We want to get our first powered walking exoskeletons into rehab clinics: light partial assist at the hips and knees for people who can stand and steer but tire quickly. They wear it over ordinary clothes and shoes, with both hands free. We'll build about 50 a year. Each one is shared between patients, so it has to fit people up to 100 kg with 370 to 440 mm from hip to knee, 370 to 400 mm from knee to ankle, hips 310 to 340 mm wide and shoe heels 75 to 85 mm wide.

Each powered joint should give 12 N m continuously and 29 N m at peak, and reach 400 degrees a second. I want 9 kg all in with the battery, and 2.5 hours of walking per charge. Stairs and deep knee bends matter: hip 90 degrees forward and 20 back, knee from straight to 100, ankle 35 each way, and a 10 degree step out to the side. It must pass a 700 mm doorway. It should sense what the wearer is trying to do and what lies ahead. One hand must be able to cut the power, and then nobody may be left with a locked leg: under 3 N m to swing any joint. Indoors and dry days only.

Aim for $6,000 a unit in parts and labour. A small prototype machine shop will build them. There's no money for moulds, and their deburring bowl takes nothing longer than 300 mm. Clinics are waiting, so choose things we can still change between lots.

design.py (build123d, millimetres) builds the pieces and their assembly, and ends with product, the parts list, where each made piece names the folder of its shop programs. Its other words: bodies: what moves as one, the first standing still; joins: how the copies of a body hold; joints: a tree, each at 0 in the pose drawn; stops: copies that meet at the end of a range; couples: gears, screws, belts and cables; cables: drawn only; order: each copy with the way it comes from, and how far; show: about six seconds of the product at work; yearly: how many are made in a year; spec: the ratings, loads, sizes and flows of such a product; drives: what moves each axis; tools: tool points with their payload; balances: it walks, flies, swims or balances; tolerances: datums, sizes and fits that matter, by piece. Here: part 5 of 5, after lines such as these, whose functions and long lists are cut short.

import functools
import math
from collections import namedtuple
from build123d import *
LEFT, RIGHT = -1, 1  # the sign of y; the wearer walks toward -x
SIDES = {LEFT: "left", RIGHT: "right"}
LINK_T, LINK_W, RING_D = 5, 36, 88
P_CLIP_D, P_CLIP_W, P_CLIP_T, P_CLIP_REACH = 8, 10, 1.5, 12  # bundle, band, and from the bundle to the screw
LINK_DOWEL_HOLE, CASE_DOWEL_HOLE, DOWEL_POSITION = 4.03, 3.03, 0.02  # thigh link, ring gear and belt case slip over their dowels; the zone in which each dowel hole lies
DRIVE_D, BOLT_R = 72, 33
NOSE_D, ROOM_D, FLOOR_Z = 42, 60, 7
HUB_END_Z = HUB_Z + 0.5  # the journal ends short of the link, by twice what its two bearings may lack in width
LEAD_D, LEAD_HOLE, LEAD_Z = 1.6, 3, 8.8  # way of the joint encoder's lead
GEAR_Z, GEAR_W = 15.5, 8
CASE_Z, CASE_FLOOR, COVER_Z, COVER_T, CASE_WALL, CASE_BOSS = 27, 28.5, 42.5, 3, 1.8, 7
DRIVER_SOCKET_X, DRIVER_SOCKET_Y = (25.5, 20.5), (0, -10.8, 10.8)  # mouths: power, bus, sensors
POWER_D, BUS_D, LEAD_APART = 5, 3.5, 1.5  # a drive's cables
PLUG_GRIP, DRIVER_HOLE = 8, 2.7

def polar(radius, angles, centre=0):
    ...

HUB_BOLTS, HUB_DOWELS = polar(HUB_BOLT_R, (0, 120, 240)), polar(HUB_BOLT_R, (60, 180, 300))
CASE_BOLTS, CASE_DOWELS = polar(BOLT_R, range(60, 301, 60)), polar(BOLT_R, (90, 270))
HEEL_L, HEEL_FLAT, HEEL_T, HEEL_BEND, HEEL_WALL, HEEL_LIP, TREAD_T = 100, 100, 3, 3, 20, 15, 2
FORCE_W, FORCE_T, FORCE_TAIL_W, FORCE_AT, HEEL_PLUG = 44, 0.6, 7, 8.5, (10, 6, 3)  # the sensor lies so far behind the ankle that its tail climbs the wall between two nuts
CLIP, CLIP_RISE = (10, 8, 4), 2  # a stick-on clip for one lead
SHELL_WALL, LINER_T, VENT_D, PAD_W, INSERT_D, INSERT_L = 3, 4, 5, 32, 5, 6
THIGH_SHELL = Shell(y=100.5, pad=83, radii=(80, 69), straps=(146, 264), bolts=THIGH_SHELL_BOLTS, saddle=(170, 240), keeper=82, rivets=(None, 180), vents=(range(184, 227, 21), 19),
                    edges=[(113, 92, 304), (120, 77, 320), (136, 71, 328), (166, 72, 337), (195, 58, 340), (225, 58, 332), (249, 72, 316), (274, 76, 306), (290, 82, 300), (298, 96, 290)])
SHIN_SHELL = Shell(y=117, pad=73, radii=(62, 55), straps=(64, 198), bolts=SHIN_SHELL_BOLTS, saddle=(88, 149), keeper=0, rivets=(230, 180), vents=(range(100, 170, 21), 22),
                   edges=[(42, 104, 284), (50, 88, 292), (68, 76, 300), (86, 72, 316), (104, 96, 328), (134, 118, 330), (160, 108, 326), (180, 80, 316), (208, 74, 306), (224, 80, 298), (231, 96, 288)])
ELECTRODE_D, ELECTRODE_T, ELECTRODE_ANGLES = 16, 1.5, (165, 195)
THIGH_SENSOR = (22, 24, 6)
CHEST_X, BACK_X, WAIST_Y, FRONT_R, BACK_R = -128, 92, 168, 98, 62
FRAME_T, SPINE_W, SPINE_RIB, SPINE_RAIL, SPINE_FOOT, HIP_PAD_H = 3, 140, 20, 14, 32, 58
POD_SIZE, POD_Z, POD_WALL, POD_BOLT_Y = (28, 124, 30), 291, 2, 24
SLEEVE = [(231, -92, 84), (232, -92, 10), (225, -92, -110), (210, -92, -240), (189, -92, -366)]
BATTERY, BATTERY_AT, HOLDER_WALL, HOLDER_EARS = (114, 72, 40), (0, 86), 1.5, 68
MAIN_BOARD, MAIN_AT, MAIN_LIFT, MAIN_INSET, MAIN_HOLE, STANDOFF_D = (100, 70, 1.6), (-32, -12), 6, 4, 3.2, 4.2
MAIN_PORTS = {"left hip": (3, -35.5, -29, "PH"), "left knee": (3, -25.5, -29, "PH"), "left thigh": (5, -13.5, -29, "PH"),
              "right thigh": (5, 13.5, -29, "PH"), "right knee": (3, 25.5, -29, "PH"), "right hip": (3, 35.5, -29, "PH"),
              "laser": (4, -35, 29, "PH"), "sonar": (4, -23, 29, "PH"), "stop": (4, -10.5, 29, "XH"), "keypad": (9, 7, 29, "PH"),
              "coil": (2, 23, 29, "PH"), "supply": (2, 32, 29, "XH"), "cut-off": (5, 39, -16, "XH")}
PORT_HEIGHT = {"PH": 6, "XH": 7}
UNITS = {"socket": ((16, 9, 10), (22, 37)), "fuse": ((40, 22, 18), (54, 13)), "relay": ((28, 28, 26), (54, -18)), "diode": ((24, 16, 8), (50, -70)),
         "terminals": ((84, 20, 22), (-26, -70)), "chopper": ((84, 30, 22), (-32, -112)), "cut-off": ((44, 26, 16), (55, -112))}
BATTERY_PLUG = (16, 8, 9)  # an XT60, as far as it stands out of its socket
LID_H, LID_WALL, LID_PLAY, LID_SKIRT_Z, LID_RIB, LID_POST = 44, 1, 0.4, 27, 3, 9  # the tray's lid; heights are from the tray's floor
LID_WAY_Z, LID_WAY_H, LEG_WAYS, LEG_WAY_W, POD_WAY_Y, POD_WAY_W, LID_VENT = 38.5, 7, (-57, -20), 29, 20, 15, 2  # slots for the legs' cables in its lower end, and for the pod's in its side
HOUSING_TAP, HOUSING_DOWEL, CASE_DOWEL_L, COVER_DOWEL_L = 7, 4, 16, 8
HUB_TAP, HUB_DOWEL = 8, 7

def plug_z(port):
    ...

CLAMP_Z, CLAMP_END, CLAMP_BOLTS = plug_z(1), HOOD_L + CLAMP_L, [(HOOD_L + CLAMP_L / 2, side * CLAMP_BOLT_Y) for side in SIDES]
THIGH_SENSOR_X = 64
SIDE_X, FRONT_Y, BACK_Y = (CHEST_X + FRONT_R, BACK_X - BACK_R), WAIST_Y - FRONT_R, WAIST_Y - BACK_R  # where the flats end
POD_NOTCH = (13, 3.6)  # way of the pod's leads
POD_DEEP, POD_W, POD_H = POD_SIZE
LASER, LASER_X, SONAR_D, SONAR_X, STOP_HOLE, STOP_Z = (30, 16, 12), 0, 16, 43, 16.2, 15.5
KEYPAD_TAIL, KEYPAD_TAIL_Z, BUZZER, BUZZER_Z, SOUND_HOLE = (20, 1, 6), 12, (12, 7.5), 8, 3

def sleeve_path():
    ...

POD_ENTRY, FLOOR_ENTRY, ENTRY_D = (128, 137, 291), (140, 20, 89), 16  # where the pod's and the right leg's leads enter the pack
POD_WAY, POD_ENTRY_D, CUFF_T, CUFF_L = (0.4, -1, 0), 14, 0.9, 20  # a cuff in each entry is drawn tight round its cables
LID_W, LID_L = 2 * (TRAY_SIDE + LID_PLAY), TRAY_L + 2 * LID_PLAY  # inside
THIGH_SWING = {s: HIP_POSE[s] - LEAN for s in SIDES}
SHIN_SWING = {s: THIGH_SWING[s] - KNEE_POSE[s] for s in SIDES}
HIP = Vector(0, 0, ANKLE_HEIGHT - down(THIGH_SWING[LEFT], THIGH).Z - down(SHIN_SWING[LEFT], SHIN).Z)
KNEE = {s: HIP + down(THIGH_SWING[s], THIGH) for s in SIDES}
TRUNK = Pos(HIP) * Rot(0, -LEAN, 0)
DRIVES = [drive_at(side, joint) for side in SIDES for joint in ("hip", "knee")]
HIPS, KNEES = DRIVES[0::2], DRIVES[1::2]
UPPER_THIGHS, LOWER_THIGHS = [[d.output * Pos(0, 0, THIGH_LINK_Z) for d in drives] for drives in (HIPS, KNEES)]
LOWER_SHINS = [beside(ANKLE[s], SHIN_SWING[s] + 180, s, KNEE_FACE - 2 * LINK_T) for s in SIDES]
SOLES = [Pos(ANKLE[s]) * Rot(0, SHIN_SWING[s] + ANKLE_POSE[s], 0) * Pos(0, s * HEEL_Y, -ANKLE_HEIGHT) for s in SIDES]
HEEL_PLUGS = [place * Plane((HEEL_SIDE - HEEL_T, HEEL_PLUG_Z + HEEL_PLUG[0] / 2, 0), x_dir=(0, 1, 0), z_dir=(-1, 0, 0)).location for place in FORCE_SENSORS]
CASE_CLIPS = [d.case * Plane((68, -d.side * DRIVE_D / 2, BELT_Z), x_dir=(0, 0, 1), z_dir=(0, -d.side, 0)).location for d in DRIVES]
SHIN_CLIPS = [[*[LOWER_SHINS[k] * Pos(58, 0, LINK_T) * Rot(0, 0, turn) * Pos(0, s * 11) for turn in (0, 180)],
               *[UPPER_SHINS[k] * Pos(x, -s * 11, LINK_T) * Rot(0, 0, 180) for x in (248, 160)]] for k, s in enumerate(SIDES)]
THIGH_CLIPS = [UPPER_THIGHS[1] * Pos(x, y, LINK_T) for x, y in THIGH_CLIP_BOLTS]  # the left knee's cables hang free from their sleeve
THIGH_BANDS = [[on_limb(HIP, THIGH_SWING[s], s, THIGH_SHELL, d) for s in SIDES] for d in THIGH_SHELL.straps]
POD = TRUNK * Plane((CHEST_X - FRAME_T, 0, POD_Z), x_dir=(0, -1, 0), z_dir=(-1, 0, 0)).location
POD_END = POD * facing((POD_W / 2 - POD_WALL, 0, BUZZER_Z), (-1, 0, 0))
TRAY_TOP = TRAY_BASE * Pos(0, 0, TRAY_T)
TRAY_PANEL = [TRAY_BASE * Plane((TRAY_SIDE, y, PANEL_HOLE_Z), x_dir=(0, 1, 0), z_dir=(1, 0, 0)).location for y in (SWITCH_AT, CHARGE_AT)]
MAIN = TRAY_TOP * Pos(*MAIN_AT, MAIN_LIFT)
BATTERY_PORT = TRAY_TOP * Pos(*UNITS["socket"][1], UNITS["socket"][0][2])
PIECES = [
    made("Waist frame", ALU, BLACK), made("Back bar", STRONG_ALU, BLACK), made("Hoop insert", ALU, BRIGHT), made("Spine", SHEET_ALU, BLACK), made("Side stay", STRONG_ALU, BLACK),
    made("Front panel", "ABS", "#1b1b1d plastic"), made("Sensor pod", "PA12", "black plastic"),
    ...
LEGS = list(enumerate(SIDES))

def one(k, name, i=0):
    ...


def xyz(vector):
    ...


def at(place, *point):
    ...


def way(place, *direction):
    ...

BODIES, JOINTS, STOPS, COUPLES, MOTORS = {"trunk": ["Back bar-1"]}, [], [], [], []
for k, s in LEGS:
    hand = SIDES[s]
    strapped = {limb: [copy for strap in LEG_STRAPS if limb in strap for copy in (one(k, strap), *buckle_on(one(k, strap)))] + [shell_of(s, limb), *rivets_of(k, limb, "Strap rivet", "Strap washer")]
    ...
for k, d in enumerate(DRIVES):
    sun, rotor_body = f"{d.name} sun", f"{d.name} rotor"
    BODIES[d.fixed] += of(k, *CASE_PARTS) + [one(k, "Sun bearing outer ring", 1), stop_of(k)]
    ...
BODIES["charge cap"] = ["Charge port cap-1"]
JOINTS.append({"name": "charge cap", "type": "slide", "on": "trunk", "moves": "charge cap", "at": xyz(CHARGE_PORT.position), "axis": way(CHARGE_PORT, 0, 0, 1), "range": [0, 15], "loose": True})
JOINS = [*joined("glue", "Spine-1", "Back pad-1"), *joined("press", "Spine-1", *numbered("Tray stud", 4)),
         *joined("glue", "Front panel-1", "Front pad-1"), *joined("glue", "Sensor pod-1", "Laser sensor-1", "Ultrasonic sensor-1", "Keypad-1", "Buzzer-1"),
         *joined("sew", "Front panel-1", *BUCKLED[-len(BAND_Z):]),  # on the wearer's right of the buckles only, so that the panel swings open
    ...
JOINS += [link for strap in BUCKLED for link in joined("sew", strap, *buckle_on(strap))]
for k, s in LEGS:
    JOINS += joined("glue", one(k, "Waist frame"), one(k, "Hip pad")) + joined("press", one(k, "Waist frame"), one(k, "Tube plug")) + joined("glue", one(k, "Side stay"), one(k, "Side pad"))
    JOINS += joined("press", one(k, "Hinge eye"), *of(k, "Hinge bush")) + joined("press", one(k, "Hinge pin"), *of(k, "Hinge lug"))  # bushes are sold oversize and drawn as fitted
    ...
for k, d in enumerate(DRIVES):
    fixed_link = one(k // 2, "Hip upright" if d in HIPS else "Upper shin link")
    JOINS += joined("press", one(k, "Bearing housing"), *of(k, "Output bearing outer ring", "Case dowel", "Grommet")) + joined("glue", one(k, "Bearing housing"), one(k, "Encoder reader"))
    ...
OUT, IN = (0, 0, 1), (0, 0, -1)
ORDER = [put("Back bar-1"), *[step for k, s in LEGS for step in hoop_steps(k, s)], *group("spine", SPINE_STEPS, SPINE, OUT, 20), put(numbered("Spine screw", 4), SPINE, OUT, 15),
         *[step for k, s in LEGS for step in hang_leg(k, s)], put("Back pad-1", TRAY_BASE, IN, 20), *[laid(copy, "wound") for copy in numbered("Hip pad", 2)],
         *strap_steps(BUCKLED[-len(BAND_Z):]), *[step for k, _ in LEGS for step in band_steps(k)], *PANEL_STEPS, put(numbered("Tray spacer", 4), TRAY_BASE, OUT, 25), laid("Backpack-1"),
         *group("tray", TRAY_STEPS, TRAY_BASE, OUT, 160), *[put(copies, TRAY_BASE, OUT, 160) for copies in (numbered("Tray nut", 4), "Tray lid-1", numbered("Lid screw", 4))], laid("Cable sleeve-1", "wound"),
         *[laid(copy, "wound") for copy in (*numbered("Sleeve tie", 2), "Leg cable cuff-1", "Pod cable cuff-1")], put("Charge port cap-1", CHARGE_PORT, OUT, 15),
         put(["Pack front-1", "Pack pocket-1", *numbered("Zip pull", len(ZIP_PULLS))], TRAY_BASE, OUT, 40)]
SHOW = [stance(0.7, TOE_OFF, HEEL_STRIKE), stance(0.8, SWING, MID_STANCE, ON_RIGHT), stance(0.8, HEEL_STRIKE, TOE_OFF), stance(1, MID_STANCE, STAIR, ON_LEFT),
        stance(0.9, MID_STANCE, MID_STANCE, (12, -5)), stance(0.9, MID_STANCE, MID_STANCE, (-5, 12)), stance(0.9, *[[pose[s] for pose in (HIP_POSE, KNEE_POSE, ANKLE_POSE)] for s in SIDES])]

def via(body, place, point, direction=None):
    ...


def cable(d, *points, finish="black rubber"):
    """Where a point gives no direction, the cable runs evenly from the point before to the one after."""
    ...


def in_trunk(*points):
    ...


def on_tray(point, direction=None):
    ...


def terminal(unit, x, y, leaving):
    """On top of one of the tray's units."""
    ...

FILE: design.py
def board_port(name, leaving=True, x=0):
    _, px, py, series = MAIN_PORTS[name]
    return via("trunk", MAIN, (px + x, py, MAIN_BOARD[2] + PORT_HEIGHT[series]), OUT if leaving else IN)


def driver_port(k, port, across=0):
    """Through the cap's clamp and seal, to the back of a drive's plug."""
    return [via(DRIVES[k].fixed, DRIVES[k].motor, (x, DRIVER_SOCKET_Y[port] + across, plug_z(port)), (-1, 0, 0)) for x in (CLAMP_END + 1, DRIVER_SOCKET_X[port > 0] + PLUG_GRIP)]


def by_limb(s, limb, x, y, d):
    """x behind the limb's axis, y out from the wearer's middle, d below its joint."""
    joint, swing = (HIP, THIGH_SWING[s]) if limb == "thigh" else (KNEE[s], SHIN_SWING[s])
    return via(f"{SIDES[s]} {limb}", Pos(joint) * Rot(0, swing, 0), (x, s * y, -d))


def through_clip(body, place):
    return [via(body, place, (x, 0, CLIP_RISE), (1, 0, 0)) for x in (-CLIP[0] / 2, CLIP[0] / 2)]


def through_thigh_clips(y, z):
    return [via("right thigh", place, (x, y - P_CLIP_REACH, z + P_CLIP_T + P_CLIP_D / 2), (1, 0, 0)) for place in THIGH_CLIPS for x in (-P_CLIP_W / 2, P_CLIP_W / 2)]


def jumper(d, start, end, height, finish):
    """A wire that arches so high over the tray."""
    middle, up = (start[1] + end[1]) / 2, Vector(way(TRAY_TOP, *OUT))
    return cable(d, start, ("trunk", middle + up * (height - (middle - TRAY_TOP.position).dot(up)), end[1] - start[1]), end, finish=finish)


def out_of_lid(side, start, lane, drop):
    """From a terminal or port, along under the lid, out of its lower end, and once round in the pack: that turn is the slack for longer legs. drop: how far down the tray it has levelled out."""
    x = LEG_WAYS[side > 0] + lane
    end = -LID_L / 2 - LID_WALL
    level_run = [*[on_tray((x, y, LID_WAY_Z), (0, -1, 0)) for y in (drop, end)], on_tray((x, end - CABLE_BEND, LID_WAY_Z + CABLE_BEND), OUT)]
    angles = (-90, 0, 90, 180, 245) if side == LEFT else (-90, 0, 90, 180)  # it leaves toward the sleeve, or toward the hole in the floor
    turn = [via("trunk", TRUNK, (HANK_AT[0] + along, x + HANK_SHIFT[side] * k / (len(angles) - 1), HANK_AT[1] + up), (-up, HANK_SHIFT[side] / 5, along)) for k, (along, up) in enumerate(polar(HANK_R, angles))]
    return [start, *level_run, *turn]


def through_sleeve(i):
    x, y = polar(5.5, [72 * i])[0]
    path = sleeve_path()
    mouth = via("trunk", TRUNK * Pos(x - CABLE_BEND, y, CABLE_BEND), SLEEVE[0], (1, 0, 0))
    return [mouth, *[via("trunk", TRUNK * Pos(x, y), tuple(path @ f), tuple(path % f)) for f in (0, 0.25, 0.5, 0.75, 1)]]


def through_floor(i):
    x, y = polar(4.6, [72 * i])[0]
    drop = [via("trunk", TRUNK * Pos(x, y), (*FLOOR_ENTRY[:2], FLOOR_ENTRY[2] + z), IN) for z in (14, -16)]
    return drop + [via("trunk", TRUNK * Pos(x, y), p) for p in ((122, 30, -10), (104, 62, -100))]


def round_vest(z, port):
    """From the pod's notch round the wearer's right side, into the pack, once round for the hoop's wider settings, and under the tray's lid."""
    r = FRONT_R + FRAME_T + POD_NOTCH[1] / 2
    arc = [(x, y + FRONT_Y, POD_Z + z) for x, y in polar(r, (180, 150, 120, 90), SIDE_X[0])]
    over = (MAIN_AT[0] + MAIN_PORTS[port][1] + 22, POD_WAY_Y + z, LID_WAY_Z + 2)
    return [via("trunk", POD, (20 - POD_W / 2, z, POD_NOTCH[1] / 2), (-1, 0, 0)), via("trunk", TRUNK, arc[0], (0, 1, 0)), *in_trunk(*arc[1:], (50, WAIST_Y + 5, POD_Z + z), (112, 166, POD_Z + z)),
            via("trunk", TRUNK * Pos(0, 0, z), POD_ENTRY, POD_WAY), *in_trunk(*[(x, y, POD_Z + z - drop) for x, y, drop in POD_LOOP]),
            *[on_tray(point, (-1, 0, 0)) for point in ((LID_W / 2 + LID_WALL, POD_WAY_Y + z, LID_WAY_Z), (72, *over[1:]), over)], board_port(port, False)]


SENSOR_D, CORE_D, TWIN_D, CABLE_BEND, RED = 2.4, 4, 3.4, 20, "red rubber"
HANK_AT, HANK_R, HANK_SHIFT, POD_LOOP = (198, 141), 36, {LEFT: -28, RIGHT: 30}, [(150, 112, 0), (188, 96, 0), (206, 112, 4), (188, 128, 10), (158, 124, 15)]
POWER_LANES, BUS_LANES, THIGH_LANES = (-5, 5, -10, 0), (-10.5, 0, 10, 5), (11, -5)  # side by side in the lid's slots
LEFT_HIP_LOOP = [(137, -114, -374), (86, -150, -318), (62, -200, -190), (74, -240, -110), (84, -268, -58)]
# With the hip at 100 degrees and the knee straight, the way round the thigh to a knee drive is 0.8 m from the pack's floor, and 0.92 m with the longest thigh.
# Each of its cables has 0.85 m or more outside, and 0.2 m to pay out from its turn in the pack.
LEFT_KNEE_LOOPS = [[(184, -84, -462), (148, -92, -552), (68, -184, -550), (14, -262, -486)], [(178, -64, -456), (140, -62, -526), (68, -162, -516), (12, -258, -482)]]
RIGHT_HIP_LOOP = [(88, 130, -160), (84, 215, -128), (86, 262, -66)]
RIGHT_SAG, RIGHT_THIGH_RUN, RIGHT_KNEE_LOOP = [(120, 166, -190), (36, 236, -216)], (64, 206, 104), [(54, 258, -42), (132, 266, 92)]  # the loop stays slack with the knee straight
IN_CLIP = [(0, -1.5), (0, 2.4), (-2.8, 0.9)]  # where the power, the bus and the thigh sensor's cable lie in a P-clip

# Drive rail: battery, 22.2 V, 40 A and 60 A peak, through its XT60 plug, the 40 A fuse, the drive relay, the soft-start switch and 4 mm2 cores to the terminal block.
#   The relay closes first, with no current. The switch then charges the rail's 2400 uF in 20 ms, with 3 A; at a stop it opens before the relay does.
#   Each of the four driver boards takes 5 A at its rated torque and full speed, and 12 A at most, through a 15 A fuse, a twin 1 mm2 cable and an XT30 plug: 20 A in all, and 40 A at most, to which the main board holds their sum.
#   It chops that to 16.1 A at most in its motor's three phase leads, which gives the peak torque up to 300 degrees a second.
#   Braking charges the battery, whose charger ends at 24.6 V to leave room for it. From 25.2 V, or with the rail cut off, the chopper burns it: 400 W, against 300 W from all four at their rating.
# Logic rail: 22.2 V, 0.2 A, through the 2 A fuse and the main switch to the main board, which makes 5 V for the sensors and 3.3 V for itself. There are no brakes or fans.
#   In standby the relay is open and the sensors' 5 V is switched off, which leaves 13 mA.
#   The relay's coil hangs on it in series with the stop button's first contact and a transistor; the soft-start switch is enabled through the second contact. Both drop out when the watchdog bites,
#   and either alone cuts the drives. The main board reads the voltage behind each of them: it doesn't start if one has failed shut, nor after a stop until the start key is pressed.
#   The keypad starts the drives, sets them to standby and sets the assist; its lamps show the charge, and the buzzer warns at a fifth of it, half an hour before the assist is eased off.
# Each driver has a CAN cable to the main board. It reads the rotor's magnet on the board, and the joint encoder through its sensor plug; a knee driver reads the heel's force sensor there too.
# Laser, sonar, stop button, keypad and both thigh sensors have a cable of their own to the main board; the buzzer hangs on the keypad's, and two electrodes on each thigh sensor.
# The charge socket feeds the battery through a diode and the 3 A fuse, so its pin is dead.
BATTERY_LEADS = [on_tray((x, BATTERY_AT[1] - BATTERY[1] / 2, 28), (0, -1, 0)) for x in (-8, -18)]
PLUG_PINS = [via("trunk", BATTERY_PORT, (x, 0, BATTERY_PLUG[2]), IN) for x in (-3.6, 3.6)]
SOCKET_CUPS = [via("trunk", BATTERY_PORT, (x, -UNITS["socket"][0][1] / 2, -5), (0, -1, 0)) for x in (-3.6, 3.6)]
CHARGE_TABS = [via("trunk", TRAY_PANEL[1], (x, 0, -13), IN) for x in (-2, 2)]
SWITCH_TABS = [via("trunk", TRAY_PANEL[0], (x, 0, -17), OUT if x < 0 else IN) for x in (-3.4, 3.4)]
KEYPAD_PINS = [via("trunk", POD, (x, POD_H / 2 - KEYPAD_TAIL[2], KEYPAD_TAIL_Z), (along, -0.7, -0.7)) for x, along in ((6, -1), (9, 1))]
CABLES = [
    cable(CORE_D, BATTERY_LEADS[0], on_tray((5, 38, 31)), PLUG_PINS[0]),
    cable(CORE_D, BATTERY_LEADS[1], on_tray((-8, 33, 33)), on_tray((13, 34, 38)), PLUG_PINS[1], finish=RED),
    cable(CORE_D, SOCKET_CUPS[1], on_tray((26, 18, 17)), on_tray((40, 8, 36)), terminal("fuse", 0, -7, False), finish=RED),
    cable(CORE_D, SOCKET_CUPS[0], on_tray((21, 18, 18)), on_tray((21, -10, 32)), on_tray((15, -48, 36)), terminal("terminals", 37, 5, False)),
    jumper(CORE_D, terminal("fuse", 16, -2, True), terminal("relay", 8, 5, False), 35, RED),
    jumper(CORE_D, terminal("relay", 8, -8, True), terminal("cut-off", 12, 0, False), 40, RED),
    jumper(CORE_D, terminal("cut-off", -14, 0, True), terminal("terminals", 37, -5, False), 36, RED),
    jumper(TWIN_D, terminal("terminals", 27, -5, True), terminal("chopper", 30, 8, False), 34, RED),
    jumper(TWIN_D, terminal("terminals", 19, 5, True), terminal("chopper", 20, 8, False), 33, "black rubber"),
    cable(LEAD_D, terminal("fuse", 16, 7, True), on_tray((80, 8, 30)), on_tray((73, -44, 30)), on_tray((66, -82, 22)), SWITCH_TABS[0], finish=RED),
    cable(LEAD_D, SWITCH_TABS[1], on_tray((52, -78, 24)), on_tray((29, -20, 25)), on_tray((8, 10, 26)), board_port("supply", False, -1), finish=RED),
    jumper(LEAD_D, board_port("supply", True, 1), terminal("terminals", 30, 5, False), 31, "black rubber"),
    jumper(SENSOR_D, board_port("coil"), terminal("relay", -8, 0, False), 37, "black rubber"),
    jumper(SENSOR_D, board_port("cut-off"), terminal("cut-off", -4, -8, False), 30, "black rubber"),
    cable(LEAD_D, CHARGE_TABS[1], on_tray((66, -58, 20)), terminal("diode", 8, 0, False), finish=RED),
    cable(LEAD_D, terminal("diode", -8, 0, True), on_tray((36, -42, 30)), on_tray((52, -2, 33)), terminal("fuse", 0, 2, False), finish=RED),
    cable(LEAD_D, CHARGE_TABS[0], on_tray((56, -60, 28)), on_tray((26, -69, 35)), terminal("terminals", 41, 0, False)),
    cable(SENSOR_D, via("trunk", POD, (-LASER[0] / 2 + 4, -5, POD_DEEP - POD_WALL - LASER[2]), IN), via("trunk", POD, (-22, -8, 4)), *round_vest(-4.6, "laser")),
    cable(SENSOR_D, via("trunk", POD, (SONAR_X - 6, 4, POD_DEEP - POD_WALL - 10), IN), *[via("trunk", POD, (x, 10, 4), (-1, 0, 0)) for x in (POD_BOLT_Y, -POD_BOLT_Y)], *round_vest(4.5, "sonar")),
    cable(SENSOR_D, via("trunk", POD, (28 - POD_W / 2, -1.9, STOP_Z), (0.6, 0, -1)), *round_vest(-1.9, "stop")),
    cable(TWIN_D, KEYPAD_PINS[0], via("trunk", POD, (-POD_BOLT_Y, 6.5, 3), (-1, 0, 0)), *round_vest(1.3, "keypad")),
    cable(LEAD_D, KEYPAD_PINS[1], via("trunk", POD, (24, -7, BUZZER_Z), (1, 0, 0)), via("trunk", POD_END, (0, 0, BUZZER[1]), IN)),
]

for k, d in enumerate(DRIVES):
    s, hip = d.side, d in HIPS
    exits = [out_of_lid(s, terminal("terminals", LEG_WAYS[s > 0] + POWER_LANES[k] - UNITS["terminals"][1][0], 0, True), POWER_LANES[k], -87), out_of_lid(s, board_port(d.name), BUS_LANES[k], -78)]
    for i, size in enumerate((POWER_D, BUS_D)):
        lane = Vector(4.5 * i, 0, -3 * i)
        if s == LEFT:
            route = [*through_sleeve(2 * k + i), *in_trunk(*([tuple(lane + p) for p in LEFT_HIP_LOOP] if hip else LEFT_KNEE_LOOPS[i]))]
        else:
            route = [*through_floor(2 * k - 4 + i), *in_trunk(*[tuple(lane + p) for p in (RIGHT_HIP_LOOP if hip else RIGHT_SAG)])]
            if not hip:  # through both clips, and in a free loop across the knee
                route += [by_limb(s, "thigh", *Vector(RIGHT_THIGH_RUN) + (0, 4.5 * i)), *through_thigh_clips(*IN_CLIP[i]), *[by_limb(s, "shin", *Vector(point) + Vector(1, 1, -1) * 4.5 * i) for point in RIGHT_KNEE_LOOP]]
        CABLES.append(cable(size, *exits[i], *route, *driver_port(k, i)))
    grommet_way = [via(d.fixed, d.case, (x, 0, LEAD_Z), (1, 0, 0)) for x in (ROOM_D / 2 - 1, DRIVE_D / 2 + 4)]
    CABLES.append(cable(LEAD_D, *grommet_way, *[via(d.fixed, d.case, (x, -s * y, z)) for x, y, z in ((52, 12, 16), (64, 31, 21))], *through_clip(d.fixed, CASE_CLIPS[k]),
                        *[via(d.fixed, d.motor, point) for point in ((46, 0, 55), (60, DRIVER_SOCKET_Y[2] - 3, 66))], *driver_port(k, 2, -LEAD_APART)))
for k, s in LEGS:
    thigh, foot, knee, link = f"{SIDES[s]} thigh", f"{SIDES[s]} foot", 2 * k + 1, LOWER_THIGHS[k] * Pos(THIGH_SENSOR_X, 0, LINK_T + THIGH_SENSOR[2] / 2)
    if s == LEFT:
        route = [*through_sleeve(4), *in_trunk((150, -104, -388), (84, -130, -370), (40, -176, -348))]
    else:
        route = [*through_floor(4), *in_trunk(*[(x + 9, y, z - 6) for x, y, z in RIGHT_SAG]), by_limb(s, "thigh", *Vector(RIGHT_THIGH_RUN) + (5, 2)), *through_thigh_clips(*IN_CLIP[2]), by_limb(s, "thigh", 36, 196, 286)]
    CABLES.append(cable(SENSOR_D, *out_of_lid(s, board_port(thigh), THIGH_LANES[k], -78), *route, *[via(thigh, link, (0, s * (THIGH_SENSOR[1] / 2 + y), 0), (0, -s, 0)) for y in (10, 0)]))
    for x, angle in zip((-7, -4), ELECTRODE_ANGLES):
        skin = THIGH_SHELL.radii[1] - SHELL_WALL - LINER_T - LEAD_D / 2
        way_in = [(*polar(r, [a])[0], s * d) for r, a, d in ((74, 240, 41 - x / 2), (64, angle + 20, 40 - x / 2), (skin, angle, 28), (skin, angle, ELECTRODE_D / 2))]
        CABLES.append(cable(LEAD_D, via(thigh, link, (x, -s * THIGH_SENSOR[1] / 2, 0), (0, -s, 0)), *[via(thigh, THIGH_BANDS[1][k], p) for p in way_in]))
    # The heel's lead doubles back through a second clip on the lower shin link: taken out of it, it gives 100 mm for a shin that is 60 longer.
    shin = f"{SIDES[s]} shin"
    clips = [through_clip(shin, place) for place in SHIN_CLIPS[k]]
    bends = [via(shin, LOWER_SHINS[k], (x, s * y, LINK_T + z), (along, s * across, 0)) for x, y, z, along, across in ((74, 0, 1, 0, -1), (47, -5, 2, 0, 1), (53, 1, 2.5, 1, 0), (82, 2, 4, 1, 0.2))]
    CABLES.append(cable(LEAD_D, via(foot, HEEL_PLUGS[k], (HEEL_PLUG[0] / 2, 0, HEEL_PLUG[2] / 2), (1, 0, 0)), *[via(foot, SOLES[k], (x, s * y, z)) for x, y, z in ((26, 53, 42), (40, 59, 62))],
                        by_limb(s, "shin", 40, 196, 352), *clips[0], bends[0], *clips[1], *bends[1:], *clips[2],
                        by_limb(s, "shin", 11, 198.5, SHIN_SHELL.straps[1]), *clips[3], by_limb(s, "shin", 52, 236, 134), *driver_port(knee, 2, LEAD_APART)))


# ---------------------------------------------------------------- tolerances
def dowel_holes(points, z):
    """A piece's dowel holes are drilled and reamed in one set-up of the mill."""
    return {"general": "ISO 2768-mK", "features": [{"at": xyz((x, y, z)), "size": "H7", "position": DOWEL_POSITION} for x, y in points]}


TOLERANCES = {
    "Output hub": dowel_holes(HUB_DOWELS, HUB_END_Z + HUB_DOWEL / 2),
    "Upper thigh link": dowel_holes(HUB_DOWELS, LINK_T / 2),
    "Lower thigh link": dowel_holes(HUB_DOWELS, LINK_T / 2),
    "Bearing housing": dowel_holes(CASE_DOWELS, GEAR_Z - HOUSING_DOWEL / 2),
    "Ring gear": dowel_holes(CASE_DOWELS, GEAR_W / 2),
    "Belt case": dowel_holes(CASE_DOWELS, CASE_FLOOR),
    "Belt cover": dowel_holes(CASE_DOWELS, COVER_Z + COVER_T / 2),
}

product = {
    "name": "Slim powered leg exoskeleton",
    "yearly": 50,
    "pieces": {name: piece for entry in PIECES for name, piece in entry.items()},
    "bodies": BODIES,
    "joins": JOINS,
    "joints": JOINTS,
    "stops": STOPS,
    "couples": COUPLES,
    "drives": MOTORS,
    "tools": [{"on": one(k, "Heel plate"), "at": at(SOLES[k], 0, 0, TREAD_T + HEEL_T), "payload_kg": 0} for k, _ in LEGS],  # the wearer carries his own legs, and the drives add their torque
    "balances": True,  # on its wearer: it doesn't stand alone
    "cables": CABLES,
    "order": ORDER,
    "tolerances": TOLERANCES,
    "show": SHOW,
    "spec": {"grams": 9000, "volts": 22.2, "watts": 50, "run_hours": 2.5, "loads": [{"joint": drive["joint"], "newton_metres": drive["peak"]} for drive in MOTORS]},
}
